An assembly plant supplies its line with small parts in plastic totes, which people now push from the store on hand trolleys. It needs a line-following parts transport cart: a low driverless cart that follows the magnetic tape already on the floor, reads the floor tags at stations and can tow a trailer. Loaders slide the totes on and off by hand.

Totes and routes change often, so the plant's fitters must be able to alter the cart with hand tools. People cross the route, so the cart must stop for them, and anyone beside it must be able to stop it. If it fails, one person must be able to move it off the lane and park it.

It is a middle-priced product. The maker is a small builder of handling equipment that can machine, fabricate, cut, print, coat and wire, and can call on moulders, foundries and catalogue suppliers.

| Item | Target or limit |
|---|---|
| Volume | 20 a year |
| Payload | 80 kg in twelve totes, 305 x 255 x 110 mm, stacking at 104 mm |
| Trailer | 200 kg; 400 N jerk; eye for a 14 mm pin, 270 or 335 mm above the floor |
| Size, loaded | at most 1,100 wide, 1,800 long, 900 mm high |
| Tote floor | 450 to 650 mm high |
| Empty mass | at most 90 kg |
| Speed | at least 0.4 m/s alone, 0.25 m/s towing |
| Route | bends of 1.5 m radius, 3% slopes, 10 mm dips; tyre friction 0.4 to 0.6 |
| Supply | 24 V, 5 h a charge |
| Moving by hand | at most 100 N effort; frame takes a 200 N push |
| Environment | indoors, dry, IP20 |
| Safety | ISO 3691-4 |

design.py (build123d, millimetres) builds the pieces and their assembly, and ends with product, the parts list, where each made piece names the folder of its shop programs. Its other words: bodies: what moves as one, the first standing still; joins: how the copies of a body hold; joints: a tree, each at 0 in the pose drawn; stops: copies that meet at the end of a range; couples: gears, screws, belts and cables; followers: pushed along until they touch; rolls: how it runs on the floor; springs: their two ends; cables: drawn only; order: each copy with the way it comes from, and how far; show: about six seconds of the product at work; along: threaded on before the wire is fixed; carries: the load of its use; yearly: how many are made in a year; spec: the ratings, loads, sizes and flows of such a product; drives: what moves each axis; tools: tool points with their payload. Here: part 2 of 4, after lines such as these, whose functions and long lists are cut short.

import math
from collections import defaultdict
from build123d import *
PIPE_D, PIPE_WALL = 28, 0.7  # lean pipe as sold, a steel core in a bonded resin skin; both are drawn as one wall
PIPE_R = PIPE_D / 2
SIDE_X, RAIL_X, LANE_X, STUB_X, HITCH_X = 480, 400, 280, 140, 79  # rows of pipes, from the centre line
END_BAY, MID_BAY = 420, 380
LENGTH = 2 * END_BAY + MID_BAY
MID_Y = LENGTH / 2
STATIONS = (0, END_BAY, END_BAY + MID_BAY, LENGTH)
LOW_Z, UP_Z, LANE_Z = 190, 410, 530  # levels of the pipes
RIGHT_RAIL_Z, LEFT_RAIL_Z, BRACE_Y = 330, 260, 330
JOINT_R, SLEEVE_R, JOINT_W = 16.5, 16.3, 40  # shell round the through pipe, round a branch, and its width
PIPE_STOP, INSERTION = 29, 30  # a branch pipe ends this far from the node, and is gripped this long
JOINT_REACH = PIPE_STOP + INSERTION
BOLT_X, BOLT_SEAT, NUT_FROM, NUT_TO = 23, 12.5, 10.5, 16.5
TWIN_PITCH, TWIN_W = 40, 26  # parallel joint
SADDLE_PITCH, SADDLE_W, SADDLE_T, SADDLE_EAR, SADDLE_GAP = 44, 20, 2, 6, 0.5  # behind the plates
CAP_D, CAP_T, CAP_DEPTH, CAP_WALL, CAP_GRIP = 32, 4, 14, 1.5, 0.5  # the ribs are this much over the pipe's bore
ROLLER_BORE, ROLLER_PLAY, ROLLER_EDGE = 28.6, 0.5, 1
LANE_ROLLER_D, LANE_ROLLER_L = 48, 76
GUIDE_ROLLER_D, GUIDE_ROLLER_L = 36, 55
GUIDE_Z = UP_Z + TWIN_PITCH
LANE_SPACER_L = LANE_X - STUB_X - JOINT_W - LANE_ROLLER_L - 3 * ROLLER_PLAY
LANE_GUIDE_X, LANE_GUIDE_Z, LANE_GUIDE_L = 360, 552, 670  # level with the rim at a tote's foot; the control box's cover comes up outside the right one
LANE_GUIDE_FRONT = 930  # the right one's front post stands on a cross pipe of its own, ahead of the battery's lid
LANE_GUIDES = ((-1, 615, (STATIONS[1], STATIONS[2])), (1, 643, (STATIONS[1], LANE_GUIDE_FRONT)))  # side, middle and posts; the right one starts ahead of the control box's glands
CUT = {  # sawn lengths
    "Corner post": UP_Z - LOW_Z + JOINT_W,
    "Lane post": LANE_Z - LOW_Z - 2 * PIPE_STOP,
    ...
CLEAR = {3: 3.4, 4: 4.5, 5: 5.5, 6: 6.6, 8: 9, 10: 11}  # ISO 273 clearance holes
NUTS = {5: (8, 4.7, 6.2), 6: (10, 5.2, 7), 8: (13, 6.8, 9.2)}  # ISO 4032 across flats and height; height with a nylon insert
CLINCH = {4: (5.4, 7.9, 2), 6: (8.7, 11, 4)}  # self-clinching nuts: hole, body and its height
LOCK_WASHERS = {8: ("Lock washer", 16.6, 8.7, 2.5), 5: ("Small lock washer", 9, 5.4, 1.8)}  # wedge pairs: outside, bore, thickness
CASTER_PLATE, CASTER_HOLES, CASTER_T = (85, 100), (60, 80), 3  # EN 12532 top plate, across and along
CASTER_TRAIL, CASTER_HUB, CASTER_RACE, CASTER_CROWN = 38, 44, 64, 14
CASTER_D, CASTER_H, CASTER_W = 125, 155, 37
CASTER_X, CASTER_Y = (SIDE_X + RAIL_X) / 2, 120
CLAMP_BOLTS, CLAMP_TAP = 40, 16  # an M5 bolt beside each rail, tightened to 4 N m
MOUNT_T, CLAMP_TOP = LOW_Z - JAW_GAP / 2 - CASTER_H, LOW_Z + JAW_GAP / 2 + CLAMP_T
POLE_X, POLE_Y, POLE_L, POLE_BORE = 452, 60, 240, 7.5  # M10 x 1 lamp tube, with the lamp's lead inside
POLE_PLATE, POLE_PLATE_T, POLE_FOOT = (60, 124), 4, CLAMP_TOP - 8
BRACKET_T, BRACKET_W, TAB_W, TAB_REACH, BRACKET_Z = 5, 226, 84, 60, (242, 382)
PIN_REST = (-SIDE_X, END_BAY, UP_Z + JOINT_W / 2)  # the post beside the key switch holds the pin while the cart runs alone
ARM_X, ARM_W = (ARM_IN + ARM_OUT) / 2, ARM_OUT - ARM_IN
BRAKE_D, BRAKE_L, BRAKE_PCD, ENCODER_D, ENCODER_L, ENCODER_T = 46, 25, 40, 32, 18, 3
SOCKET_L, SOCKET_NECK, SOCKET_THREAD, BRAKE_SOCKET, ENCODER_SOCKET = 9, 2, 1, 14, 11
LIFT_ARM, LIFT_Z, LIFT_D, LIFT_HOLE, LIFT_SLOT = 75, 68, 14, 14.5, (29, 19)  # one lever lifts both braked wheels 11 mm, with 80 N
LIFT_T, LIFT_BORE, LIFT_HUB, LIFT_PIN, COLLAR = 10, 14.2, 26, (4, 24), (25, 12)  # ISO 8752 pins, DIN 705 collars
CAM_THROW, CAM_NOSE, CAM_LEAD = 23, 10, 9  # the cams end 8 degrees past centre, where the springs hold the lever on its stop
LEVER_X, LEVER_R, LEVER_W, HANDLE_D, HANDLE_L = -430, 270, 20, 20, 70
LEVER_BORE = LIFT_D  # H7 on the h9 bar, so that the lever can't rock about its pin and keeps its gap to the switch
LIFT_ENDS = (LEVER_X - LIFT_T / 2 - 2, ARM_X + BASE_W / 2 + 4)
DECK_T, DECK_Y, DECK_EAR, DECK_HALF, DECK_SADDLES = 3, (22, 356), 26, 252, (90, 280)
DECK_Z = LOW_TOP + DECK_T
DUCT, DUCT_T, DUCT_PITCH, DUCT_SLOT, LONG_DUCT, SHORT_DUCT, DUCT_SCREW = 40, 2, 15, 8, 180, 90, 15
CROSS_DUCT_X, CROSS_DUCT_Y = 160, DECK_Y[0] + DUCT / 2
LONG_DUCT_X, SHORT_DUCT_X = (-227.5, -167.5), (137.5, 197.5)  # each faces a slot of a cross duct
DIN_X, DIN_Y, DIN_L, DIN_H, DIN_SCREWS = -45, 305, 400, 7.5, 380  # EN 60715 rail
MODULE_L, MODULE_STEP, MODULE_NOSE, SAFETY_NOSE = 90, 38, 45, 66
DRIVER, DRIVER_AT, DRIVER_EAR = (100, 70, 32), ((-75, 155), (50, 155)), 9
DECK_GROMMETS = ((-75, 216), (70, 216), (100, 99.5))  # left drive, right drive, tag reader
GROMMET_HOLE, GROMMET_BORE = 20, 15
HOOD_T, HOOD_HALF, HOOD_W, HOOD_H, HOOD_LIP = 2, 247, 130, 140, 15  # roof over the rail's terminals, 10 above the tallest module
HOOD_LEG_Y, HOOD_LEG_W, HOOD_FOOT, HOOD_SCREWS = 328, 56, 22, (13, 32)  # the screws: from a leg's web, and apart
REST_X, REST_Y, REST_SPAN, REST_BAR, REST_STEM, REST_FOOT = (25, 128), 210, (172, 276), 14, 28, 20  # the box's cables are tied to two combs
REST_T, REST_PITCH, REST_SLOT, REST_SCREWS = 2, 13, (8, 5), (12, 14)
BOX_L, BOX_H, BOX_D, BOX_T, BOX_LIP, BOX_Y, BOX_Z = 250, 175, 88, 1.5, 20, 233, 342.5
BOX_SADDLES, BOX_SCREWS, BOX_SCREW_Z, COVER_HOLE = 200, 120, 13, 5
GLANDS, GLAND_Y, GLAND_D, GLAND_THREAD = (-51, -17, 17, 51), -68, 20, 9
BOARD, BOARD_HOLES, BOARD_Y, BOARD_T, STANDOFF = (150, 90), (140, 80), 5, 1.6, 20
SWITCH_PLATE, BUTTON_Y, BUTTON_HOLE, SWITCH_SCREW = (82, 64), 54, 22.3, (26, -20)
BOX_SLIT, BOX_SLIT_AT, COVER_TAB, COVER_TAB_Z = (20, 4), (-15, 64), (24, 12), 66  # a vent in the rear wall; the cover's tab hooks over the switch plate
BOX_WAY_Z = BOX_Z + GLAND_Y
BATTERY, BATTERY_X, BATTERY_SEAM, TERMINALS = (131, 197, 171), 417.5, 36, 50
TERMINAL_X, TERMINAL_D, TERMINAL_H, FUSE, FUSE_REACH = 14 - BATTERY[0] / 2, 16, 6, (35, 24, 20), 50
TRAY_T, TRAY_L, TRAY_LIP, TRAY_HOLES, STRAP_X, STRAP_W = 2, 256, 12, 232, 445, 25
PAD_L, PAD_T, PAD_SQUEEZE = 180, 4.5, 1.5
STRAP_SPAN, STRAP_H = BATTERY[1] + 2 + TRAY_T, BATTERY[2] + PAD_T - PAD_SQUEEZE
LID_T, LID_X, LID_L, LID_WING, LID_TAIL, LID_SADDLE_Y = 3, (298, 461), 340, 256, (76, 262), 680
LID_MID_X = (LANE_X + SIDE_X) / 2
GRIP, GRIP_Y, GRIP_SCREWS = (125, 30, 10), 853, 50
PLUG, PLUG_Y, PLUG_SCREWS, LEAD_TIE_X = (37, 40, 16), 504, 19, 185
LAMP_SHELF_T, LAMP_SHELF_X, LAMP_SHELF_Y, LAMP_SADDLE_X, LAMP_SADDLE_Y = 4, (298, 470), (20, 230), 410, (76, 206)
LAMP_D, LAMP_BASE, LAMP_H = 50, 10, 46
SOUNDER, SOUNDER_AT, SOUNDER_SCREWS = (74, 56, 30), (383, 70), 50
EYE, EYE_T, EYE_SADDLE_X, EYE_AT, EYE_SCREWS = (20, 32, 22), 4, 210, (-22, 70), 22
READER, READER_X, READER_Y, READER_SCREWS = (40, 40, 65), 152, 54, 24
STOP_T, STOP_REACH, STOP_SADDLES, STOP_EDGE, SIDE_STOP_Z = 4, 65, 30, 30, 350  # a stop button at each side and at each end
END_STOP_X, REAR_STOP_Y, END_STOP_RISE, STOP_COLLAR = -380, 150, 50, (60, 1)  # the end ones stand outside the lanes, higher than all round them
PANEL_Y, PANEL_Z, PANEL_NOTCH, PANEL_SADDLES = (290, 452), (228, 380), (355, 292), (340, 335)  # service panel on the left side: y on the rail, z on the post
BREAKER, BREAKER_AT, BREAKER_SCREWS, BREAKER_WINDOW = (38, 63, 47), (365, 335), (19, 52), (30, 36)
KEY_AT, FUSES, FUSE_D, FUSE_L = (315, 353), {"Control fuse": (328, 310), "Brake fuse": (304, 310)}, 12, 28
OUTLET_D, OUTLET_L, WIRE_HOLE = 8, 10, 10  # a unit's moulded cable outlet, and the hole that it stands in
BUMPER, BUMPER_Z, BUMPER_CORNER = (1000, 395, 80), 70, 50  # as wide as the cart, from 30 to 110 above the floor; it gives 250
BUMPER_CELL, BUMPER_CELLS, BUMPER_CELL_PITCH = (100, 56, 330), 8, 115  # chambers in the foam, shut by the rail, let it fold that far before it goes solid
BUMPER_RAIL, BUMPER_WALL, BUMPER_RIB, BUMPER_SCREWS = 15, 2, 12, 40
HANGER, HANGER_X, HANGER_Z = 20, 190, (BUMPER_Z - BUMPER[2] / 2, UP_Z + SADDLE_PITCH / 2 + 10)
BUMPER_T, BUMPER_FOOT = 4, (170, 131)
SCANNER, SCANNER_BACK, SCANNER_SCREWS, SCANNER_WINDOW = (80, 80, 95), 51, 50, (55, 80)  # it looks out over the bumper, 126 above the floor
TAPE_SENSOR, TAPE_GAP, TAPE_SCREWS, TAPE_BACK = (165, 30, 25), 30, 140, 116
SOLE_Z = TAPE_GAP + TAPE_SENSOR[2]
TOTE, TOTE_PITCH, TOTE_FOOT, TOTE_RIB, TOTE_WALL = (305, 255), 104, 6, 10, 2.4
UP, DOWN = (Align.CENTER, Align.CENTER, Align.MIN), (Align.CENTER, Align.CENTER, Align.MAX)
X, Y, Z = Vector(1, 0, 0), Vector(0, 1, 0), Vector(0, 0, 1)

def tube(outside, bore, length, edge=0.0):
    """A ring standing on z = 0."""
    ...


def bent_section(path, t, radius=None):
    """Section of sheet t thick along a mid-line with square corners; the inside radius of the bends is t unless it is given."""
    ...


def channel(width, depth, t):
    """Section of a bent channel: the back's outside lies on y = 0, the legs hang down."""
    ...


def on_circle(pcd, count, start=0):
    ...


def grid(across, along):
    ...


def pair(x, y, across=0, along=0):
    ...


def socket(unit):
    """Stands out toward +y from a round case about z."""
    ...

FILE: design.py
def make_brake_body():
    """Coil body, sleeves and armature plate; z = 0 lies on the motor."""
    with BuildPart() as body:
        with Locations((0, 0, 4)):
            Cylinder(BRAKE_D / 2, BRAKE_L - 4, align=UP)
        chamfer(body.edges().sort_by(Axis.Z)[-1], 0.5)
        with Locations((0, 0, BRAKE_SOCKET)):
            add(socket("Brake"))
        Hole(5.75)
        with Locations(*on_circle(BRAKE_PCD, 3, 270)):
            Cylinder(2.5, 4, align=UP)
            Hole(1.6)
    return body.part


def make_brake_disc():
    with BuildPart() as disc:
        with Locations((0, 0, 0.1)):
            Cylinder(16.5, 3.8, align=UP)
            Cylinder(5.25, 7.9, align=UP)
        Hole(3)
        Box(2, 4, 10, align=(Align.CENTER, Align.MIN, Align.MIN), mode=Mode.SUBTRACT)
    return disc.part


def make_encoder_case():
    with BuildPart() as case:
        Cylinder(BRAKE_D / 2, ENCODER_T, align=UP)
        Cylinder(ENCODER_D / 2, ENCODER_L, align=UP)
        fillet(case.edges().sort_by(Axis.Z)[-1], 0.5)
        with Locations((0, 0, ENCODER_SOCKET)):
            add(socket("Encoder"))
        Cylinder(8, ENCODER_L - 4, align=UP, mode=Mode.SUBTRACT)
        with Locations(*on_circle(BRAKE_PCD, 3, 270)):
            Hole(1.6)
    return case.part


# ---------------------------------------------------------------- wheel lift
def lift_pins():
    """x of the lever and of both cams."""
    return LEVER_X, -ARM_X, ARM_X


def make_lift_shaft():
    """z is the cart's x."""
    with BuildPart() as shaft:
        with Locations((0, 0, LIFT_ENDS[0])):
            Cylinder(LIFT_D / 2, LIFT_ENDS[1] - LIFT_ENDS[0], align=UP)
        chamfer(shaft.edges().filter_by(GeomType.CIRCLE), 1)
        with Locations(*[Location((0, 0, z), (0, 90, 0)) for z in lift_pins()]):
            Hole(LIFT_PIN[0] / 2, LIFT_D)
    return shaft.part


def pinned_plate(outline, bore):
    """Sits on the lift shaft, with a cross pin along x."""
    with BuildPart() as plate:
        extrude(outline, amount=LIFT_T)
        Hole(bore / 2)
        with Locations(Location((0, 0, LIFT_T / 2), (0, 90, 0))):
            Hole(LIFT_PIN[0] / 2, LIFT_HUB)
    return plate.part


def make_lift_cam():
    with BuildSketch() as outline:
        Circle(LIFT_HUB / 2)
        with Locations((0, CAM_THROW)):
            Circle(CAM_NOSE)
        slope = math.asin((LIFT_HUB / 2 - CAM_NOSE) / CAM_THROW)
        flank = [(r * math.cos(slope), y + r * math.sin(slope)) for r, y in ((LIFT_HUB / 2, 0), (CAM_NOSE, CAM_THROW))]
        Polygon(*flank, *[(-x, y) for x, y in reversed(flank)], align=None)
    return pinned_plate(outline.sketch, LIFT_BORE)


def lever_tip():
    return on_circle(2 * LEVER_R, 1, 90 - CAM_LEAD)[0]


def make_lift_lever():
    with BuildSketch() as outline:
        Circle(LIFT_HUB / 2)
        SlotCenterPoint(Vector(lever_tip()) / 2, lever_tip(), LEVER_W)
    with BuildPart() as lever:
        add(pinned_plate(outline.sketch, LEVER_BORE))
        with Locations(lever_tip()):
            Hole(4)  # M8
    return lever.part


def make_lift_handle():
    with BuildPart() as handle:
        Cylinder(HANDLE_D / 2, HANDLE_L, align=UP)
        fillet(handle.edges().sort_by(Axis.Z)[-1], 6)
        Cylinder(4, LIFT_T, align=DOWN)
    return handle.part


def make_lift_pin():
    """One end lies on z = 0."""
    d, length, wall = *LIFT_PIN, 0.8
    with BuildPart() as pin:
        Cylinder(d / 2, length, align=DOWN)
        chamfer(pin.edges().filter_by(GeomType.CIRCLE), 0.75, wall / 2)
        Hole(d / 2 - wall)
        Box(0.48, d, length, align=(Align.CENTER, Align.MAX, Align.MAX), mode=Mode.SUBTRACT)
    return pin.part


def make_lift_collar():
    d, width = COLLAR
    with BuildPart() as collar:
        add(tube(d, LIFT_D, width, 0.5))
        with BuildSketch(Plane((d / 2, 0, width / 2), z_dir=X)):
            RegularPolygon(1.5, 6, major_radius=False)  # its set screw lies flush
        extrude(amount=-3, mode=Mode.SUBTRACT)
    return collar.part


# ---------------------------------------------------------------- deck and what stands on it
def ducts():
    """Middle, length and turn of each wiring duct."""
    start = DECK_Y[0] + DUCT
    return [*(((side * CROSS_DUCT_X, CROSS_DUCT_Y), LONG_DUCT, 0) for side in (-1, 1)),
            *(((x, start + LONG_DUCT / 2), LONG_DUCT, 90) for x in LONG_DUCT_X),
            *(((x, start + SHORT_DUCT / 2), SHORT_DUCT, 90) for x in SHORT_DUCT_X)]


def duct_screws():
    return [p for at, length, turn in ducts() for p in pair(*at, **{"along" if turn else "across": length - 2 * DUCT_SCREW})]


def driver_screws():
    return [p for at in DRIVER_AT for p in pair(*at, across=DRIVER[0] + DRIVER_EAR + 1)]


def din_screws():
    return pair(DIN_X, DIN_Y, across=DIN_SCREWS)


def hood_screws(way=1):
    """In the legs' feet, or with -1 in their heads."""
    return [(x, HOOD_LEG_Y + y) for x, y in grid(2 * (HOOD_HALF + way * HOOD_SCREWS[0]), HOOD_SCREWS[1])]


def rest_screws(x):
    return pair(x + REST_SCREWS[0], REST_Y, along=REST_SCREWS[1])


def deck_nuts():
    return [*duct_screws(), *driver_screws(), *din_screws(), *hood_screws(), *(p for x in REST_X for p in rest_screws(x))]


def make_deck():
    rear, front = DECK_Y
    with BuildPart() as deck:
        with BuildSketch() as flat:
            with Locations((0, rear)):
                Rectangle(2 * DECK_HALF, front - rear, align=(Align.CENTER, Align.MIN))
            for y, end in zip(DECK_SADDLES, (DECK_SADDLES[0] + DECK_EAR, front)):
                with Locations((0, y - DECK_EAR)):
                    Rectangle(2 * LANE_X + SADDLE_PITCH + 20, end - y + DECK_EAR, align=(Align.CENTER, Align.MIN))
            with Locations((0, rear)):
                Rectangle(TAB_W + 12, 2 * (TAB_REACH - rear), mode=Mode.SUBTRACT)  # the centre caster's springs pass here
            fillet([v for v in flat.vertices() if v.Y < front - 1 or abs(v.X) > LANE_X], 4)
        extrude(amount=DECK_T)
        with Locations(*[p for side in (-1, 1) for y in DECK_SADDLES for p in pair(side * LANE_X, y, across=SADDLE_PITCH)]):
            Hole(CLEAR[6] / 2)
        with Locations(*deck_nuts()):
            Hole(CLINCH[4][0] / 2)
        with Locations(*DECK_GROMMETS):
            Hole(GROMMET_HOLE / 2)
    return deck.part


def make_hood_leg():
    """Origin: on the deck under its web; the foot points to +x."""
    t, top, (reach, apart) = HOOD_T, HOOD_H - HOOD_T, HOOD_SCREWS
    with BuildPart() as leg:
        extrude(Plane.XZ * bent_section([(HOOD_FOOT, t / 2), (0, t / 2), (0, top - t / 2), (-HOOD_FOOT, top - t / 2)], t), amount=HOOD_LEG_W / 2, both=True)
        with Locations(*[(*p, t) for p in pair(reach, 0, along=apart)]):
            Hole(CLEAR[4] / 2, t)
        with Locations(*[(*p, top) for p in pair(-reach, 0, along=apart)]):
            Hole(CLINCH[4][0] / 2, t)
    return leg.part


def make_rail_hood():
    """Keeps what falls from the totes off the terminals, and comes off its legs without passing a wire. Origin: on the deck, under the cart's rear middle."""
    with BuildPart() as hood:
        extrude(Plane.YZ * Pos(DIN_Y, HOOD_H) * channel(HOOD_W, HOOD_LIP, HOOD_T), amount=HOOD_HALF, both=True)
        with Locations(*[(*p, HOOD_H) for p in hood_screws(-1)]):
            Hole(CLEAR[4] / 2, HOOD_T)
    return hood.part


def make_cable_rest():
    """A comb with a slot for a tie under each cable; the ties are left out."""
    t, top, (start, end) = REST_T, BOX_WAY_Z - 3 - DECK_Z, REST_SPAN
    with BuildPart() as rest:
        extrude(Plane.XZ.offset(-REST_Y) * bent_section([(REST_FOOT, t / 2), (0, t / 2), (0, top - REST_BAR)], t), amount=REST_STEM / 2, both=True)
        with BuildSketch(Plane.YZ):
            with Locations(((start + end) / 2, top - REST_BAR / 2)):
                RectangleRounded(end - start, REST_BAR, 3)
                with GridLocations(REST_PITCH, 0, (end - start) // REST_PITCH, 1):
                    SlotOverall(*REST_SLOT, mode=Mode.SUBTRACT)
        extrude(amount=t / 2, both=True)
        with Locations(*[(*p, t) for p in rest_screws(0)]):
            Hole(CLEAR[4] / 2, t)
    return rest.part


def duct(length):
    with BuildPart() as trough:
        with BuildSketch(Plane.YZ):
            Rectangle(DUCT - 2 * DUCT_T, DUCT - DUCT_T, align=(Align.CENTER, Align.MIN))
            with Locations((0, DUCT_T)):
                Rectangle(DUCT - 4 * DUCT_T, DUCT, align=(Align.CENTER, Align.MIN), mode=Mode.SUBTRACT)
        extrude(amount=length / 2, both=True)
        with Locations((0, 0, 7)):
            with GridLocations(DUCT_PITCH, 0, length // DUCT_PITCH, 1):
                Box(DUCT_SLOT, DUCT, DUCT, align=UP, mode=Mode.SUBTRACT)
        with Locations(*pair(0, 0, across=length - 2 * DUCT_SCREW)):
            Hole(CLEAR[4] / 2)
    return trough.part


def duct_lid(length):
    with BuildPart() as lid:
        with BuildSketch(Plane.YZ):
            with Locations((0, DUCT)):
                Rectangle(DUCT, 6, align=(Align.CENTER, Align.MAX))
            Rectangle(DUCT - 2 * DUCT_T, DUCT - DUCT_T, align=(Align.CENTER, Align.MIN), mode=Mode.SUBTRACT)
        extrude(amount=length / 2, both=True)
    return lid.part


def make_din_rail():
    with BuildPart() as rail:
        with BuildSketch(Plane.YZ):
            Rectangle(27, DIN_H, align=(Align.CENTER, Align.MIN))
            with Locations((0, DIN_H)):
                Rectangle(35, 1, align=(Align.CENTER, Align.MAX))
            with Locations((0, 1)):
                Rectangle(25, DIN_H, align=(Align.CENTER, Align.MIN), mode=Mode.SUBTRACT)
        extrude(amount=DIN_L / 2, both=True)
        with Locations(*pair(0, 0, across=DIN_SCREWS)):
            Hole(CLEAR[4] / 2)
    return rail.part


def din_module(width, height, poles, nose=MODULE_NOSE):
    """DIN 43880 housing with a row of terminal screws on each shoulder; z = 0 lies on the rail."""
    with BuildPart() as module:
        with Locations((0, 0, -4)):
            Box(width, MODULE_L, MODULE_STEP + 4, align=UP)
        Box(width, nose, height, align=UP)
        Box(width, 35, 4, align=DOWN, mode=Mode.SUBTRACT)
        with Locations((0, 0, MODULE_STEP)):
            with GridLocations(width / poles, MODULE_L - 16, poles, 2):
                Box(4.5, 5, 4, mode=Mode.SUBTRACT)
        with Locations((0, 0, height)):
            Box(0.6 * width, 20, 2, mode=Mode.SUBTRACT)
    return module.part


def make_motor_driver():
    length, width, height = DRIVER
    with BuildPart() as driver:
        Box(length + 2 * DRIVER_EAR + 2, width, 2, align=UP)
        Box(length, width, height, align=UP)
        with Locations((0, -12, height)):
            with GridLocations(0, 8, 1, 5):
                Box(length, 4, 12, mode=Mode.SUBTRACT)  # cooling fins
        with Locations(*pair(0, 0, across=length + DRIVER_EAR + 1)):
            Hole(CLEAR[4] / 2)
    return driver.part


def make_grommet():
    """The deck lies from z = 0 down; a tapered lip snaps through it."""
    hole, bore, panel = GROMMET_HOLE / 2, GROMMET_BORE / 2, DECK_T
    with BuildPart() as ring:
        with BuildSketch(Plane.XZ):
            Polygon((bore, 2), (bore, -panel - 3), (hole - 0.2, -panel - 3), (hole + 1.3, -panel), (hole, -panel), (hole, 0), (hole + 2.5, 0),
                    (hole + 2.5, 2), align=None)
        revolve(axis=Axis.Z)
    return ring.part


# ---------------------------------------------------------------- control box
def make_control_box():
    """z = 0 is the wall that lies on the rails; x runs forward, y up."""
    t, inside = BOX_T, BOX_H - 2 * BOX_T
    with BuildPart() as box:
        extrude(Plane.XZ * Rot(0, 0, 180) * channel(BOX_L, BOX_D - t - 0.5, t), amount=inside / 2 - 5, both=True)
        extrude(Plane.YZ * Rot(0, 0, 180) * channel(inside, BOX_LIP, t), amount=BOX_L / 2 - 5, both=True)
        for side in (-1, 1):  # the end walls close up to the cover
            with BuildSketch(Plane.YZ.offset(side * BOX_L / 2)):
                with Locations((0, 6)):
                    RectangleRounded(inside - 1, BOX_D - t - 6.5, 2, align=(Align.CENTER, Align.MIN))
            extrude(amount=-side * t)
        with BuildSketch():
            with Locations(*[(x, y + RIGHT_RAIL_Z - BOX_Z) for x, y in grid(BOX_SADDLES, SADDLE_PITCH)],
                           *pair(0, UP_Z - SADDLE_PITCH / 2 - BOX_Z, across=BOX_SADDLES)):
                Circle(CLEAR[6] / 2)
            with Locations(*[(x, GLAND_Y) for x in GLANDS]):
                Circle(GLAND_D / 2 + 0.2)
            with Locations(*[(x, y + BOARD_Y) for x, y in grid(*BOARD_HOLES)]):
                Circle(2.1)  # press-in standoffs
        extrude(amount=t, mode=Mode.SUBTRACT)
        with BuildSketch(Plane.XZ):
            with Locations(*pair(0, BOX_SCREW_Z, across=BOX_SCREWS)):
                Circle(CLINCH[4][0] / 2)
        extrude(amount=BOX_H, both=True, mode=Mode.SUBTRACT)
        with BuildSketch(Plane.YZ.offset(-BOX_L / 2)):
            with Locations((BUTTON_Y, BOX_D / 2)):
                Circle(BUTTON_HOLE / 2)
                with Locations(SWITCH_SCREW[::-1]):
                    Circle(CLINCH[4][0] / 2)
            with Locations(BOX_SLIT_AT):
                SlotOverall(*BOX_SLIT)
        extrude(amount=t, mode=Mode.SUBTRACT)
    return box.part


def make_control_box_cover():
    top, hook = (BOX_H - BOX_T) / 2, -BOX_L / 2 - 2.5 * BOX_T
    with BuildPart() as cover:
        extrude(Plane.YZ * Pos(0, BOX_D) * channel(BOX_H, BOX_D - 3, BOX_T), amount=BOX_L / 2, both=True)
        tab = bent_section([(-BOX_L / 2, top), (hook, top), (hook, top - COVER_TAB[1])], BOX_T)
        extrude(Plane.XY.offset(COVER_TAB_Z) * tab, amount=COVER_TAB[0] / 2, both=True)
        with BuildSketch(Plane.XZ):
            with Locations(*pair(0, BOX_SCREW_Z, across=BOX_SCREWS)):
                Circle(COVER_HOLE / 2)
        extrude(amount=BOX_H, both=True, mode=Mode.SUBTRACT)
    return cover.part


def make_switch_plate():
    with BuildPart() as plate:
        with BuildSketch():
            RectangleRounded(*SWITCH_PLATE, 3)
        extrude(amount=BOX_T)
        Hole(BUTTON_HOLE / 2)
        with Locations(SWITCH_SCREW):
            Hole(CLEAR[4] / 2)
    return plate.part


def make_gland():
    """Its hexagon lies on z = 0, the thread points down."""
    with BuildPart() as gland:
        Cylinder(12, 27, align=UP)
        fillet(gland.edges().sort_by(Axis.Z)[-1], 4)
        for z, height in ((0, 6.5), (7.5, 10)):  # body and dome nut
            with BuildSketch(Plane.XY.offset(z)):
                RegularPolygon(12.5, 6, major_radius=False)
            extrude(amount=height)
        Cylinder(GLAND_D / 2, GLAND_THREAD, align=DOWN)
        Hole(6.9)
    return gland.part


def make_steering_board():
    with BuildPart() as board:
        Box(*BOARD, BOARD_T, align=UP)
        with Locations(*grid(*BOARD_HOLES)):
            Hole(1.6)
    return board.part


def button(head_d, rise):
    """22 mm operator; its collar lies on z = 0."""
    with BuildPart() as operator:
        Cylinder(14.75, 11, align=UP)
        Cylinder(9, rise - 1, align=UP)
        with Locations((0, 0, rise)):
            Cylinder(head_d / 2, rise / 2, align=DOWN)
        fillet(operator.edges().sort_by(Axis.Z)[-1], (rise - 11) / 4)
        Cylinder(11, 13, align=DOWN)
    return operator.part


def make_key_switch():
    with BuildPart() as switch:
        Cylinder(15, 9, align=UP)
        chamfer(switch.edges().sort_by(Axis.Z)[-1], 1)
        Cylinder(11, 13, align=DOWN)
        with Locations((0, 0, 9)):
            Box(2.5, 9, 4, mode=Mode.SUBTRACT)  # keyway; the key hangs from the hitch pin
    return switch.part


def contact_block(contacts):
    """With its fixing ring, whose face lies on z = 0."""
    with BuildPart() as block:
        Cylinder(14.5, 10, align=DOWN)
        with Locations((0, 0, -10)):
            Box(29.5, 29.5, 6, align=DOWN)
            with GridLocations(10, 0, contacts, 1):
                Box(9.7, 38, 32, align=DOWN)
        Cylinder(11, 11, align=DOWN, mode=Mode.SUBTRACT)
    return block.part


# ---------------------------------------------------------------- service panel
def make_service_panel():
    """Lies inside the left side rail and the post ahead of it; x is the cart's y, and y the height above the floor."""
    (rear, front), (low, high), (notch_y, notch_z), (on_rail, on_post) = PANEL_Y, PANEL_Z, PANEL_NOTCH, PANEL_SADDLES
    with BuildPart() as panel:
        with BuildSketch() as flat:
            Polygon((rear, low), (notch_y, low), (notch_y, notch_z), (front, notch_z), (front, high), (rear, high), align=None)
            fillet(flat.vertices(), 6)
            with Locations(BREAKER_AT):
                RectangleRounded(*BREAKER_WINDOW, 2, mode=Mode.SUBTRACT)
        extrude(amount=STOP_T)
        with Locations(*pair(on_rail, LEFT_RAIL_Z, along=SADDLE_PITCH), *pair(STATIONS[1], on_post, across=SADDLE_PITCH)):
            Hole(CLEAR[6] / 2)
        with Locations(BREAKER_AT):
            with Locations(*grid(*BREAKER_SCREWS)):
                Hole(CLEAR[3] / 2)
        with Locations(KEY_AT):
            Hole(BUTTON_HOLE / 2)
        with Locations(*FUSES.values()):
            Hole(FUSE_D / 2 + 0.25)
    return panel.part


def make_breaker():
    """Its face lies on z = 0, behind the panel; a padlock through both cheeks keeps the toggle off."""
    width, height = (size - 1 for size in BREAKER_WINDOW)
    with BuildPart() as breaker:
        Box(*BREAKER, align=DOWN)
        with BuildSketch():
            RectangleRounded(width, height, 2)
        extrude(amount=STOP_T + 1)
        with BuildSketch(Plane.XY.offset(STOP_T + 1)):
            with GridLocations(width - 3, 0, 2, 1):
                Rectangle(3, height - 6)
            with Locations((0, 7)):
                Rectangle(width - 10, 7)  # toggle, on
        extrude(amount=20)
        with Locations(Location((0, -1, STOP_T + 16), (0, 90, 0))):
            Cylinder(3, width, mode=Mode.SUBTRACT)
        with Locations(*grid(*BREAKER_SCREWS)):
            Cylinder(1.5, 8, align=DOWN, mode=Mode.SUBTRACT)
    return breaker.part


def make_fuse_holder():
    """Its collar lies on z = 0; the cap unscrews with the fuse in it."""
    with BuildPart() as holder:
        Cylinder(8, 3, align=UP)
        Cylinder(6.5, 12, align=UP)
        chamfer(holder.edges().sort_by(Axis.Z)[-1], 1)
        Cylinder(FUSE_D / 2, 12, align=DOWN)
        Cylinder(FUSE_D / 2 - 1, FUSE_L, align=DOWN)
        with Locations((0, 0, 12)):
            Box(1.2, 9, 3, mode=Mode.SUBTRACT)
    return holder.part


# ---------------------------------------------------------------- battery and its lid
def make_battery():
    with BuildPart() as battery:
        Box(*BATTERY, align=UP)
        chamfer(battery.edges(), 3)
        with BuildSketch(Plane.XY.offset(BATTERY[2] - BATTERY_SEAM)):  # seam of the case's top
            Rectangle(*BATTERY[:2])
            RectangleRounded(BATTERY[0] - 2, BATTERY[1] - 2, 6, mode=Mode.SUBTRACT)
        extrude(amount=1.5, mode=Mode.SUBTRACT)
        with Locations(*[(*p, BATTERY[2]) for p in pair(TERMINAL_X, 0, along=TERMINALS)]):
            Cylinder(TERMINAL_D / 2, TERMINAL_H, align=UP)
    return battery.part


def make_battery_fuse():
    """Clamps the plus post, which stands on z = 0; the fuse hangs beside the battery."""
    with BuildPart() as holder:
        with BuildSketch():
            Circle(FUSE[1] / 2)
            Rectangle(FUSE_REACH, TERMINAL_D, align=(Align.MAX, Align.CENTER))
        extrude(amount=TERMINAL_H)
        with Locations((FUSE[0] / 2 - FUSE_REACH, 0, TERMINAL_H)):
            Box(*FUSE, align=DOWN)
        Hole(TERMINAL_D / 2)
    return holder.part


def make_battery_tray():
    with BuildPart() as tray:
        extrude(Plane.XZ * Rot(0, 0, 180) * channel(BATTERY[0] + 2 + 2 * TRAY_T, TRAY_LIP, TRAY_T), amount=TRAY_L / 2, both=True)
        with Locations(*[p for side in (-1, 1) for p in pair(RAIL_X - BATTERY_X, side * TRAY_HOLES / 2, across=SADDLE_PITCH)]):
            Hole(CLEAR[6] / 2)
        with Locations(*pair(STRAP_X - BATTERY_X, 0, along=TRAY_HOLES)):
            Hole(CLINCH[6][0] / 2)
    return tray.part


def make_battery_strap():
    leg, top, foot = STRAP_SPAN / 2, STRAP_H + TRAY_T / 2, TRAY_T / 2
    section = bent_section([(-TRAY_L / 2, foot), (-leg, foot), (-leg, top), (leg, top), (leg, foot), (TRAY_L / 2, foot)], TRAY_T)
    with BuildPart() as strap:
        extrude(Plane.YZ * section, amount=STRAP_W / 2, both=True)
        with Locations(*pair(0, 0, along=TRAY_HOLES)):
            Hole(CLEAR[6] / 2)
    return strap.part


def make_strap_pad():
    with BuildPart() as pad:
        Box(STRAP_W, PAD_L, PAD_T, align=DOWN)
    return pad.part


def make_battery_lid():
    """Origin: on the cart's centre, in the lid's underside."""
    inner, outer = LANE_X - SADDLE_PITCH / 2 - 10, SIDE_X + 8
    with BuildPart() as lid:
        with BuildSketch() as flat:
            with Locations((sum(LID_X) / 2, 0)):
                Rectangle(LID_X[1] - LID_X[0], LID_L)
            with Locations(((inner + outer) / 2, 0)):
                Rectangle(outer - inner, LID_WING)  # rests on both rails
            with Locations((LID_MID_X, 0)):
                Rectangle(*LID_TAIL, align=(Align.CENTER, Align.MIN))
            fillet(flat.vertices(), 3)
        extrude(amount=LID_T)
        with Locations(*pair(LANE_X, LID_SADDLE_Y - MID_Y, across=SADDLE_PITCH), *pair(LID_MID_X, MID_BAY / 2, along=SADDLE_PITCH)):
            Hole(CLEAR[6] / 2)
        with Locations(*pair(LID_MID_X, GRIP_Y - MID_Y, across=GRIP_SCREWS)):
            Hole(CLEAR[4] / 2)
        with Locations(*pair(LANE_X, PLUG_Y - MID_Y, across=PLUG_SCREWS)):
            Hole(CLEAR[3] / 2)
    return lid.part


def make_lid_grip():
    with BuildPart() as grip:
        with BuildSketch():
            RectangleRounded(*GRIP[:2], 5)
        extrude(amount=GRIP[2])
        with Locations(*pair(0, 0, across=GRIP_SCREWS)):
            Hole(2)  # M4
    return grip.part


def connector_half(mode):
    """Half of a keyed 50 A connector, with the mouth or the nose toward +y."""
    with BuildPart() as half:
        Box(*PLUG, align=UP)
        fillet(half.edges().filter_by(Axis.Y).group_by(Axis.Z)[-1], 3)
        with Locations(*pair(0, 0, across=PLUG_SCREWS)):
            Cylinder(1.5, 8, align=UP, mode=Mode.SUBTRACT)
        with Locations((0, PLUG[1] / 2, PLUG[2] / 2)):
            Box(PLUG[0] - 6, 24, PLUG[2] - 6, mode=mode)
    return half.part


# ---------------------------------------------------------------- lamps and sensors
def make_front_lamp_shelf():
    """Drawn as for the rear left corner, about the foot of the cart's centre line."""
    ear = SADDLE_PITCH + 20
    with BuildPart() as shelf:
        with BuildSketch() as flat:
            with Locations((-sum(LAMP_SHELF_X) / 2, sum(LAMP_SHELF_Y) / 2)):
                Rectangle(LAMP_SHELF_X[1] - LAMP_SHELF_X[0], LAMP_SHELF_Y[1] - LAMP_SHELF_Y[0])
            with Locations((-LAMP_SADDLE_X, 0)):
                Rectangle(SADDLE_W, ear)
            with Locations((-LANE_X, sum(LAMP_SADDLE_Y) / 2)):
                Rectangle(ear, LAMP_SADDLE_Y[1] - LAMP_SADDLE_Y[0] + PIPE_D)
            fillet(flat.vertices(), 3)
        extrude(amount=LAMP_SHELF_T)
        with Locations(*pair(-LAMP_SADDLE_X, 0, along=SADDLE_PITCH), *[p for y in LAMP_SADDLE_Y for p in pair(-LANE_X, y, across=SADDLE_PITCH)]):
            Hole(CLEAR[6] / 2)
        with Locations((-POLE_X, POLE_Y)):
            Hole(CLEAR[10] / 2)
    return shelf.part


def make_rear_lamp_shelf():
    """It also carries the sounder and the rear stop button."""
    with BuildPart() as shelf:
        add(make_front_lamp_shelf())
        with Locations((END_STOP_X, REAR_STOP_Y)):
            Hole(BUTTON_HOLE / 2)
        with Locations((-SOUNDER_AT[0], SOUNDER_AT[1])):
            Hole(WIRE_HOLE / 2)
        with Locations(*pair(-SOUNDER_AT[0], SOUNDER_AT[1], across=SOUNDER_SCREWS)):
            Hole(CLEAR[4] / 2)
    return shelf.part


def make_lamp_base():
    with BuildPart() as base:
        Cylinder(LAMP_D / 2, LAMP_BASE, align=UP)
        Hole(5)
    return base.part


def make_lamp_lens():
    with BuildPart() as lens:
        Cone(LAMP_D / 2, LAMP_D / 2 - 2, LAMP_H - LAMP_BASE, align=UP)
        fillet(lens.edges().sort_by(Axis.Z)[-1], 10)
        Cylinder(LAMP_D / 2 - 6, LAMP_H - LAMP_BASE - 8, align=UP, mode=Mode.SUBTRACT)
    return lens.part


def device(size, screws, window=0, outlet=False):
    """A sealed unit that stands on z = 0 with two M4 holes in its foot; screws is their spacing in x and y."""
    with BuildPart() as unit:
        Box(*size, align=UP)
        fillet(unit.edges().filter_by(Axis.Z), 3)
        chamfer(unit.faces().sort_by(Axis.Z)[-1].edges(), 1)
        with Locations(*pair(0, 0, *screws)):
            Cylinder(2, 10, align=UP, mode=Mode.SUBTRACT)
        if window:
            with BuildSketch(Plane.XY.offset(size[2])):
                RectangleRounded(window * size[0], window * size[1], 2)
            extrude(amount=-1, mode=Mode.SUBTRACT)
        if outlet:
            Cylinder(OUTLET_D / 2, OUTLET_L, align=DOWN)
    return unit.part


def make_sounder():
    with BuildPart() as sounder:
        add(device(SOUNDER, (SOUNDER_SCREWS, 0), outlet=True))
        with Locations(Location((0, -SOUNDER[1] / 2, SOUNDER[2] / 2), (90, 0, 0))):
            Cylinder(6, 8, mode=Mode.SUBTRACT)  # mouth
    return sounder.part


def make_sensor_light():
    with BuildPart() as light:
        Cylinder(4, 4, align=UP)
        fillet(light.edges().sort_by(Axis.Z)[-1], 2)
    return light.part


def sensor_plate(holes, outline):
    """Lies under a pipe along x at the origin, and carries a sensor in front of it."""
    with BuildPart() as plate:
        with BuildSketch() as flat:
            Polygon(*outline, align=None)
            fillet(flat.vertices(), 3)
        extrude(amount=EYE_T)
        with Locations(*pair(0, 0, along=SADDLE_PITCH)):
            Hole(CLEAR[6] / 2)
        with Locations(*holes):
            Hole(CLEAR[4] / 2)
    return plate.part


def make_eye_plate():
    x, y = EYE_AT
    return sensor_plate(pair(x, y, along=EYE_SCREWS), [(-11, -32), (11, -32), (11, y + 20), (x - 11, y + 20), (x - 11, y - 20), (-11, y - 20)])


def make_reader_plate():
    return sensor_plate(pair(0, READER_Y, across=READER_SCREWS), [(-20, -32), (20, -32), (20, READER_Y + 20), (-20, READER_Y + 20)])


def make_stop_plate():
    """Lies on a pipe along x at the origin, with two saddles."""
    with BuildPart() as plate:
        with BuildSketch():
            with Locations((0, (STOP_REACH - 2) / 2)):
                RectangleRounded(2 * STOP_EDGE, STOP_REACH + 2 * STOP_EDGE + 2, 6)
        extrude(amount=STOP_T)
        with Locations(*grid(STOP_SADDLES, SADDLE_PITCH)):
            Hole(CLEAR[6] / 2)
        with Locations((0, STOP_REACH)):
            Hole(BUTTON_HOLE / 2)
    return plate.part


def bumper_screws():
    return [(x, BUMPER_Z + z) for x, z in grid(2 * HANGER_X, BUMPER_SCREWS)]


def hanger_holes():
    return [z for middle, pitch in ((BUMPER_Z, BUMPER_SCREWS), (LOW_Z, SADDLE_PITCH), (UP_Z, SADDLE_PITCH)) for _, z in pair(0, middle, along=pitch)]


def make_bumper_hanger():
    """Stands behind both front cross pipes; z is the height above the floor."""
    low, high = HANGER_Z
    with BuildPart() as hanger:
        with Locations((0, 0, low)):
            Box(HANGER, HANGER, high - low, align=UP)
        with Locations(*[Plane.XZ * Pos(0, z) for z in hanger_holes()]):
            Hole(CLEAR[6] / 2)
    return hanger.part


def make_bumper_plate():
    """Carries scanner and tape sensor; aluminium, so that it leaves the tape's field alone. Origin: on the floor under its front face."""
    t, (width, reach), height = BUMPER_T, BUMPER_FOOT, BUMPER[2] - 10
    section = bent_section([(-reach, SOLE_Z + t / 2), (-t / 2, SOLE_Z + t / 2), (-t / 2, SOLE_Z + 3 * t)], t)
    with BuildPart() as plate:
        with BuildSketch(Plane.XZ):
            with Locations((0, BUMPER_Z)):
                RectangleRounded(2 * HANGER_X + HANGER + 10, height, 6)
            with Locations((0, SOLE_Z + 2 * t)):
                Rectangle(width + 2 * t, height, align=(Align.CENTER, Align.MAX), mode=Mode.SUBTRACT)
            with Locations(*bumper_screws()):
                Circle(CLEAR[6] / 2, mode=Mode.SUBTRACT)
        extrude(amount=t)
        extrude(Plane.YZ * section, amount=width / 2, both=True)
        fillet(plate.edges().filter_by(Axis.Z).group_by(Axis.Y)[0], 4)
        with Locations(*[(*p, SOLE_Z + t) for p in pair(0, -TAPE_BACK, across=TAPE_SCREWS) + pair(0, -SCANNER_BACK, across=SCANNER_SCREWS)]):
            Hole(CLEAR[4] / 2, t)
    return plate.part


def make_bumper_rail():
    """The bumper's own back; y = 0 lies on the hangers."""
    length, _, height = BUMPER
    with BuildPart() as rail:
        with BuildSketch(Plane.YZ):
            Rectangle(BUMPER_RAIL, height, align=(Align.MIN, Align.CENTER))
            Rectangle(BUMPER_RAIL - BUMPER_WALL, height - 2 * BUMPER_WALL, align=(Align.MIN, Align.CENTER), mode=Mode.SUBTRACT)
            with Locations(*pair(0, 0, along=BUMPER_SCREWS)):
                Rectangle(BUMPER_RAIL, BUMPER_RIB, align=(Align.MIN, Align.CENTER))
        extrude(amount=length / 2, both=True)
        with Locations(*[Plane.XZ * Pos(x, z - BUMPER_Z) for x, z in bumper_screws()]):
            Hole(3, BUMPER_RAIL - BUMPER_WALL)  # M6
    return rail.part


def make_safety_bumper():
    length, reach, height = BUMPER
    with BuildPart() as foam:
        with BuildSketch() as plan:
            with Locations((0, BUMPER_RAIL)):
                Rectangle(length, reach - BUMPER_RAIL, align=(Align.CENTER, Align.MIN))
            fillet(plan.vertices().group_by(Axis.Y)[-1], BUMPER_CORNER)
        extrude(amount=height / 2, both=True)
        with BuildSketch(Plane.XZ.offset(-BUMPER_RAIL)):
            with GridLocations(BUMPER_CELL_PITCH, 0, BUMPER_CELLS, 1):
                SlotOverall(*BUMPER_CELL[:2])
        extrude(amount=-BUMPER_CELL[2], mode=Mode.SUBTRACT)
    return foam.part


def make_obstacle_sensor():
    """A laser scanner: its mirror turns behind the conical window."""
    (width, depth, height), (low, high) = SCANNER, SCANNER_WINDOW
    with BuildPart() as scanner:
        add(device((width, depth, low), (SCANNER_SCREWS, 0)))
        with Locations((0, 0, low)):
            Cone(width / 2 - 10, width / 2 - 3, high - low, align=UP)
        with Locations((0, 0, high)):
            Cylinder(width / 2 - 1, height - high, align=UP)
        chamfer(scanner.edges().sort_by(Axis.Z)[-1], 3)
    return scanner.part

def make_tote():
    length, width = TOTE
    wall = (length - 2 * TOTE_RIB, width - 2 * TOTE_RIB)
    room = (wall[0] - 2 * TOTE_WALL, wall[1] - 2 * TOTE_WALL)
    top = TOTE_FOOT + TOTE_PITCH
    with BuildPart() as tote:
        with BuildSketch():
            RectangleRounded(room[0] - 1, room[1] - 1, 5)  # stacks inside the rim below
        extrude(amount=TOTE_FOOT)
        with BuildSketch(Plane.XY.offset(TOTE_FOOT)):
            RectangleRounded(*wall, 7)
            with Locations(*[(side * x, 0) for side in (-1, 1) for x in (92, 124)]):
                Rectangle(3, width - 2)
            with Locations(*[(0, side * y) for side in (-1, 1) for y in (55, 100)]):
                Rectangle(length - 2, 3)
        extrude(amount=TOTE_PITCH)
        for z, band in ((TOTE_FOOT, 3), (top - 5, 5)):
            with BuildSketch(Plane.XY.offset(z)):
                RectangleRounded(length, width, 10)
            extrude(amount=band)
        with Locations((0, 0, top - 28)):
            Box(length - 2, 110, 3)  # grips
        with Locations((0, 0, top - 14)):
            Box(184, width - 2, 3)  # a rib over each label field
        with BuildSketch(Plane.XY.offset(top)):
            RectangleRounded(*room, 5)
        extrude(amount=3 - TOTE_PITCH, mode=Mode.SUBTRACT)
        with BuildSketch(Plane.XY.offset(TOTE_WALL)):
            RectangleRounded(room[0] - 6, room[1] - 6, 3)
        extrude(amount=top, mode=Mode.SUBTRACT)
    return tote.part


# ---------------------------------------------------------------- standard fasteners
def screw(standard, d, length):
    """The head bears on z = 0."""
    with BuildPart() as bolt:
        Cylinder(d / 2, length, align=DOWN)
        chamfer(bolt.edges().sort_by(Axis.Z)[0], 0.1 * d)
        if standard == "ISO4017":
            height, key = {6: (4, 10), 8: (5.3, 13)}[d]
            with BuildSketch():
                RegularPolygon(key / 2, 6, major_radius=False)
            extrude(amount=height)
            return bolt.part
        if standard == "ISO10642":
            height = 0
            Cone(d / 2, 1.12 * d, 0.62 * d, align=DOWN)
        else:
            across, height = {"ISO4762": ({3: 5.5, 4: 7, 5: 8.5, 6: 10, 8: 13}.get(d), d), "ISO7380": ({4: 7.6, 6: 10.5, 8: 14}.get(d), 0.55 * d),
                              "ISO7045": ({3: 5.6, 4: 8}.get(d), 0.78 * d)}[standard]
            Cylinder(across / 2, height, align=UP)
            chamfer(bolt.edges().sort_by(Axis.Z)[-1], (0.1 if standard == "ISO4762" else 0.3) * d)
        with BuildSketch(Plane.XY.offset(height)):
            RegularPolygon((0.4 if standard == "ISO4762" else 0.3) * d, 6, major_radius=False)
        extrude(amount=-0.4 * d, mode=Mode.SUBTRACT)
    return bolt.part


def nut(d, key, height):
    with BuildPart() as hexagon:
        with BuildSketch():
            RegularPolygon(key / 2, 6, major_radius=False)
            Circle(d / 2, mode=Mode.SUBTRACT)
        extrude(amount=height)
    return hexagon.part


def lock_nut(d):
    """ISO 7040, with a nylon insert."""
    key, height, overall = NUTS[d]
    with BuildPart() as prevailing:
        add(nut(d, key, height))
        with Locations((0, 0, height)):
            Cone(0.47 * key, 0.4 * key, overall - height, align=UP)
        Hole(d / 2)
    return prevailing.part


def clinch_nut(d):
    """Its body lies on z = 0, its shank in the sheet below."""
    shank, body, height = CLINCH[d]
    with BuildPart() as clinched:
        Cylinder(body / 2, height, align=UP)
        Cylinder(shank / 2, 0.9, align=DOWN)
        Hole(d / 2)
    return clinched.part


def make_earth_stud():
    with BuildPart() as stud:
        Cylinder(2.5, 15, align=UP)
    return stud.part


SCREWS = {  # standard, thread, length; those without a lock nut or lock washer are set with medium thread-locker
    "Joint bolt": ("ISO4762", 6, 30), "Saddle screw": ("ISO7380", 6, 10), "Long saddle screw": ("ISO7380", 6, 12), "Sunk saddle screw": ("ISO10642", 6, 12),
    "Hitch bolt": ("ISO7380", 6, 16), "Caster bolt": ("ISO4017", 8, 16), "Carrier bolt": ("ISO4017", 8, 14), "Clamp bolt": ("ISO4762", 5, 40),
    "Rod screw": ("ISO7380", 8, 16), "Guide bolt": ("ISO4017", 8, 140), "Wheel bolt": ("ISO4762", 5, 16), "Hanger screw": ("ISO4762", 6, 30),
    "Gearhead screw": ("ISO4762", 5, 12), "Motor screw": ("ISO4762", 4, 12), "Brake screw": ("ISO4762", 3, 35), "Deck screw": ("ISO7045", 4, 8),
    "Device screw": ("ISO7380", 4, 12), "Bumper screw": ("ISO4762", 6, 35), "Board screw": ("ISO7045", 3, 8), "Socket screw": ("ISO7045", 3, 10),
    "Box screw": ("ISO7045", 4, 6), "Preset screw": ("ISO4017", 6, 25),
}


def fastener(name):
    return screw(*SCREWS[name])


# ---------------------------------------------------------------- where each copy stands, and when it goes in
AT, BODIES, JOINS, ORDER = defaultdict(list), defaultdict(list, frame=[]), [], []
JOINTS, STOPS, SPRINGS, COUPLES, FOLLOWERS, DRIVES, WHEELS = [], [], [], [], [], [], []


def frame_at(point, z_dir=Z, x_dir=None):
    z_dir = Vector(z_dir)
    return Plane(Vector(point), x_dir=x_dir or (Y if abs(z_dir.X) > 0.9 else X), z_dir=z_dir).location


def numbers(vector):
    return [round(v, 4) + 0.0 for v in Vector(vector)]


def place(name, location, body="frame"):
    AT[name].append(location)
    copy = f"{name}-{len(AT[name])}"
    BODIES[body].append(copy)
    return copy


def step(copies, way=None, travel=20, steps=ORDER):
    """way: the side that they come from, or a list of straight moves from their place outward."""
    if isinstance(way, list):
        steps.append({"put": list(copies), "path": [numbers(move) for move in way]})
    else:
        steps.append({"put": list(copies), **({"from": numbers(way), "travel": travel} if way else {})})


def fit(name, location, way=None, travel=20, body="frame", steps=ORDER):
    copy = place(name, location, body)
    step([copy], way, travel, steps)
    return copy


def drive_in(name, seats, body="frame", steps=ORDER):
    """Screws whose heads bear at these locations, which all look the same way."""
    copies = [place(name, seat, body) for seat in seats]
    step(copies, seats[0].z_axis.direction, SCREWS[name][2] + 1, steps)
    return copies


def drive_in_locked(name, seats, body="frame", steps=ORDER):
    """The same, on wedge lock washers."""
    washer, *_, thickness = LOCK_WASHERS[SCREWS[name][1]]
    step([place(washer, seat, body) for seat in seats], seats[0].z_axis.direction, 5, steps)
    return drive_in(name, [seat * Pos(0, 0, thickness) for seat in seats], body, steps)


def clinch(name, seats, sheet, steps):
    """Self-clinching parts, pressed into the sheet from the side that their seats look to."""
    copies = [place(name, seat) for seat in seats]
    step(copies, seats[0].z_axis.direction, 4, steps)
    JOINS.extend([copy, sheet, "press"] for copy in copies)


def bench(name, steps, way, travel=20, into=ORDER):
    into.append({"group": name, "steps": steps})
    step(["@" + name], way, travel, into)


def hinge(name, on, at, axis, **more):
    JOINTS.append({"name": name, "type": "hinge", "on": on, "moves": name, "at": numbers(at), "axis": numbers(axis), **more})


PIPES, NODES = [], defaultdict(list)


def lay(name, start, end, jointed=True):
    """A pipe from node to node."""
    a, b = Vector(start), Vector(end)
    way = (b - a).normalized()
    copy = place(name, frame_at((a + b) / 2, way))
    PIPES.append((copy, a, b, way))
    if jointed:
        NODES[start].append((way, copy))
        NODES[end].append((-way, copy))
    return copy


def pipe_through(point):
    point = Vector(point)
    return next((copy, way) for copy, a, b, way in PIPES if (point - a).cross(way).length < 0.01 and 1 < (point - a).dot(way) < (b - a).length - 1)


def saddle(point, to_plate, thickness, screw_name=None, onward=None, name="Saddle"):
    """Draws the pipe at that point against a plate; without a thickness, its screws come later."""
    held, along = pipe_through(point)
    location = frame_at(point, -to_plate, along)
    JOINS.append([fit(name, location, [to_plate * -32, onward] if onward else -to_plate, 32), held, "clamp"])
    ears = pair(0, 0, along=SADDLE_PITCH)[name == "Half saddle":]
    if thickness:
        drive_in(screw_name or ("Long saddle screw" if thickness > 3 else "Saddle screw"), [location * Pos(*p, -PIPE_R - thickness) * Rot(180, 0, 0) for p in ears])


def late_pipes():
    """The slide rails and the casters' inner rails go in after the inner corner shells."""
    return [copy for copy, start, _, way in PIPES if copy.startswith("Slide rail") or (way == Y and abs(start.X) == RAIL_X)]


def lay_pipes():
    over = JOINT_W / 2
    for y in STATIONS:
        lay("Lower cross pipe", (-SIDE_X, y, LOW_Z), (SIDE_X, y, LOW_Z))
        lay("Upper cross pipe", (-LANE_X, y, UP_Z), (LANE_X, y, UP_Z))
        for side in (-1, 1):
            lay("Corner post", (side * SIDE_X, y, LOW_Z - over), (side * SIDE_X, y, UP_Z + over), False)
            lay("Lane post", (side * LANE_X, y, LOW_Z), (side * LANE_X, y, LANE_Z))
            lay("Lane stub", (side * STUB_X, y, UP_Z), (side * STUB_X, y, LANE_Z))
            lay("Side cross pipe", (side * LANE_X, y, UP_Z), (side * SIDE_X, y, UP_Z))
    sides = [(side * x, LOW_Z) for side in (-1, 1) for x in (SIDE_X, RAIL_X)]
    right_top = [(LANE_X, UP_Z), (SIDE_X, UP_Z)]
    rear = [*((side * x, z) for side in (-1, 1) for x, z in ((LANE_X, LOW_Z), (LANE_X, UP_Z), (STUB_X, UP_Z))),
            (SIDE_X, RIGHT_RAIL_Z), (LANE_X, RIGHT_RAIL_Z), (-SIDE_X, LEFT_RAIL_Z)]
    for bay, (name, rails) in enumerate((("End rail", rear), ("Middle rail", right_top), ("End rail", right_top))):
        for x, z in sides + rails:
            lay(name, (x, STATIONS[bay], z), (x, STATIONS[bay + 1], z))
    lay("Brace", (-STUB_X, BRACE_Y, UP_Z), (STUB_X, BRACE_Y, UP_Z))
    for side in (-1, 1):
        lay("Hitch post", (side * HITCH_X, 0, LOW_Z), (side * HITCH_X, 0, UP_Z))
        for x in (LANE_X, STUB_X):
            lay("Slide rail", (side * x, 0, LANE_Z), (side * x, LENGTH, LANE_Z))
    for y in (0, LENGTH):
        for left in (-LANE_X, STUB_X):
            lay("Roller pipe", (left - over, y, LANE_Z), (left - over + CUT["Roller pipe"], y, LANE_Z), False)
    lay("Guide pipe", (-CUT["Guide pipe"] / 2, 0, GUIDE_Z), (CUT["Guide pipe"] / 2, 0, GUIDE_Z), False)
    start = LANE_X + PIPE_STOP
    stub = lay("Front guide pipe", (start, LENGTH, GUIDE_Z), (start + CUT["Front guide pipe"], LENGTH, GUIDE_Z), False)
    NODES[(LANE_X, LENGTH, GUIDE_Z)].append((X, stub))
    lay("Side cross pipe", (LANE_X, LANE_GUIDE_FRONT, UP_Z), (SIDE_X, LANE_GUIDE_FRONT, UP_Z))
    for side, middle, posts in LANE_GUIDES:
        x, half = side * LANE_GUIDE_X, side * LANE_GUIDE_L / 2  # laid so that the joints' bolts go in from outside
        for y in posts:
            lay("Guide post", (x, y, UP_Z), (x, y, LANE_GUIDE_Z))
        lay("Lane guide", (x, middle + half, LANE_GUIDE_Z), (x, middle - half, LANE_GUIDE_Z), False)
    step([copy for copy, *_ in PIPES if copy not in late_pipes()])


def fit_rollers():
    def roller(name, x, y, z, way, travel=GUIDE_ROLLER_L + 1):
        body = f"{name.lower()} {len(AT[name]) + 1}"
        fit(name, frame_at((x, y, z), X), way, travel, body)
        hinge(body, "frame", (x, y, z), X)

    for y in (0, LENGTH):
        for left in (-LANE_X, STUB_X):
            x = left + JOINT_W / 2 + ROLLER_PLAY
            fit("Lane spacer", frame_at((x, y, LANE_Z), X), -X, 45)
            roller("Lane roller", x + LANE_SPACER_L + ROLLER_PLAY, y, LANE_Z, X, LANE_ROLLER_L + JOINT_W + 4)
    for side, x in ((1, TWIN_W / 2 + ROLLER_PLAY), (-1, -TWIN_W / 2 - ROLLER_PLAY - GUIDE_ROLLER_L)):
        roller("Guide roller", x, 0, GUIDE_Z, [X * side * (GUIDE_ROLLER_L + 1), Y * -60])
    roller("Guide roller", LANE_X + JOINT_REACH + ROLLER_PLAY, LENGTH, GUIDE_Z, X)


def close_joints():
    """A shell lies between each two branches of a node; one bolt for each branch draws two shells together."""
    inner, outer, bolts = [], [], []
    for node, branches in NODES.items():
        through, axis = pipe_through(node)
        first = branches[0][0]
        turned = [way for way, _ in branches if abs(node[0]) == SIDE_X and node[2] == LOW_Z and axis.cross(way).X * node[0] < 0]  # no head faces an inner rail
        if turned and len(branches) == 2:
            axis, turned = -axis, []
        turns = sorted((round(math.degrees(math.atan2(first.cross(way).dot(axis), first.dot(way)))) % 360, way, copy) for way, copy in branches)
        for (angle, way, copy), (next_angle, next_way, next_copy) in zip(turns, turns[1:] + turns[:1]):
            location, across, span, gripped = frame_at(node, axis, way), axis.cross(way), (next_angle - angle) % 360, (through, copy, next_copy)
            if span == 0:
                outer += [("Tee shell", location, across, gripped[:2]), ("Tee nut shell", location, -across, gripped[:2])]
            elif span == 90:  # under a slide rail it comes along the rail, which is laid into it afterwards
                name = "Inner corner nut shell" if way in turned else "Inner corner shell"
                inner.append((name, location, Y * (way + next_way).Y if node[2] == LANE_Z else way + next_way, gripped))
            elif span == 180:
                outer.append(("Plain cross shell" if next_way in turned else "Cross shell", location, across, gripped))
            else:
                outer.append(("Outer corner shell", location, -(way + next_way), gripped))
            bolts.append(location * Rot(180 if way in turned else 0, 0, 0) * Pos(BOLT_X, BOLT_SEAT, 0))
    twin, both = frame_at((0, 0, UP_Z), -X, Z), [pipe_through((0, 0, z))[0] for z in (UP_Z, GUIDE_Z)]
    outer += [("Parallel shell", twin, Y, both), ("Parallel nut shell", twin * Rot(180, 0, 0), -Y, both)]
    bolts.append(twin * Pos(TWIN_PITCH / 2, BOLT_SEAT, 0))

    def put_on(shells, travel):
        for name, location, way, gripped in shells:
            copy = fit(name, location, way.normalized(), travel)
            JOINS.extend([copy, held, "clamp"] for held in gripped)

    put_on(inner, 24)
    step(late_pipes(), Z, 30)
    put_on(outer, 18)
    for seat in bolts:
        way, at = seat.y_axis.direction, seat.position
        high = at.Z > GUIDE_Z + JOINT_W
        behind_guide = high and -LANE_GUIDE_X < at.X < -LANE_X - 1  # it comes down between the left lane and its guide
        fit("Joint bolt", seat * Rot(-90, 0, 0), [way * 40, Z * 100] if behind_guide else way, 70 if high else 34)


def cap_pipes():
    ends = {"Corner post": ("Foot cap", "Pipe cap"), "Front guide pipe": (None, "Pipe cap"), "Roller pipe": ("Pipe cap",) * 2, "Guide pipe": ("Pipe cap",) * 2,
            "Lane guide": ("Pipe cap",) * 2}
    caps = defaultdict(list)
    for copy, a, b, way in PIPES:
        for name, end, out in zip(ends.get(copy.rpartition("-")[0], ()), (a, b), (-way, way)):
            if name:
                caps[tuple(numbers(out))].append(cap := place("Pin cap" if end == Vector(*PIN_REST) else name, frame_at(end, out)))
                JOINS.append([cap, copy, "press"])
    for out, batch in caps.items():
        step(batch, out, CAP_DEPTH + 2)


def fit_caster(kind, name, top, bolt, on, steps):
    """A caster under the plate whose underside is at top."""
    axle = Vector(top.X, top.Y - CASTER_TRAIL, CASTER_D / 2)
    parts = [place(f"{kind} caster plate", Location(top), on), place(f"{kind} caster fork", Location(top), f"{name} swivel"),
             place(f"{kind} caster wheel", frame_at(axle, X), f"{name} wheel")]
    step(parts, -Z, 20, steps)
    for p in grid(*CASTER_HOLES):
        drive_in_locked(bolt, [frame_at(top + Vector(*p, -CASTER_T), -Z)], on, steps)
    hinge(f"{name} swivel", on, top, Z)
    hinge(f"{name} wheel", f"{name} swivel", axle, X)
    WHEELS.append([f"{name} wheel", parts[2]])


def fit_corner_casters():
    for end, kind, y, turn in (("rear", "Corner", CASTER_Y, 0), ("front", "Braked", LENGTH - CASTER_Y, 180)):
        for hand, x in (("left", -CASTER_X), ("right", CASTER_X)):
            steps, top, jaws, seat = [], Vector(x, y, CASTER_H), pair(x, y, along=CASTER_HOLES[1]), CLAMP_TOP
            mounts = [place("Caster mount", Pos(*p, CASTER_H)) for p in jaws]
            step(mounts, steps=steps)
            fit_caster(kind, f"{end} {hand}", top, "Caster bolt", "frame", steps)
            bench(f"{end} {hand} caster", steps, -Z, 20)
            clamps = [place("Caster clamp", frame_at((*p, CLAMP_TOP), -Z)) for p in jaws]
            step(clamps, Z, 20)
            if (end, hand) in (("rear", "left"), ("front", "right")):
                fit("Pole plate", Location((x, y, CLAMP_TOP), (0, 0, turn)), Z, 10)
                seat += POLE_PLATE_T
            drive_in("Clamp bolt", [Pos(x + across, y + along, seat) for across, along in grid(CLAMP_BOLTS, CASTER_HOLES[1])])
            JOINS.extend([clamp, pipe_through((math.copysign(rail, x), y, LOW_Z))[0], "clamp"] for clamp in clamps for rail in (RAIL_X, SIDE_X))
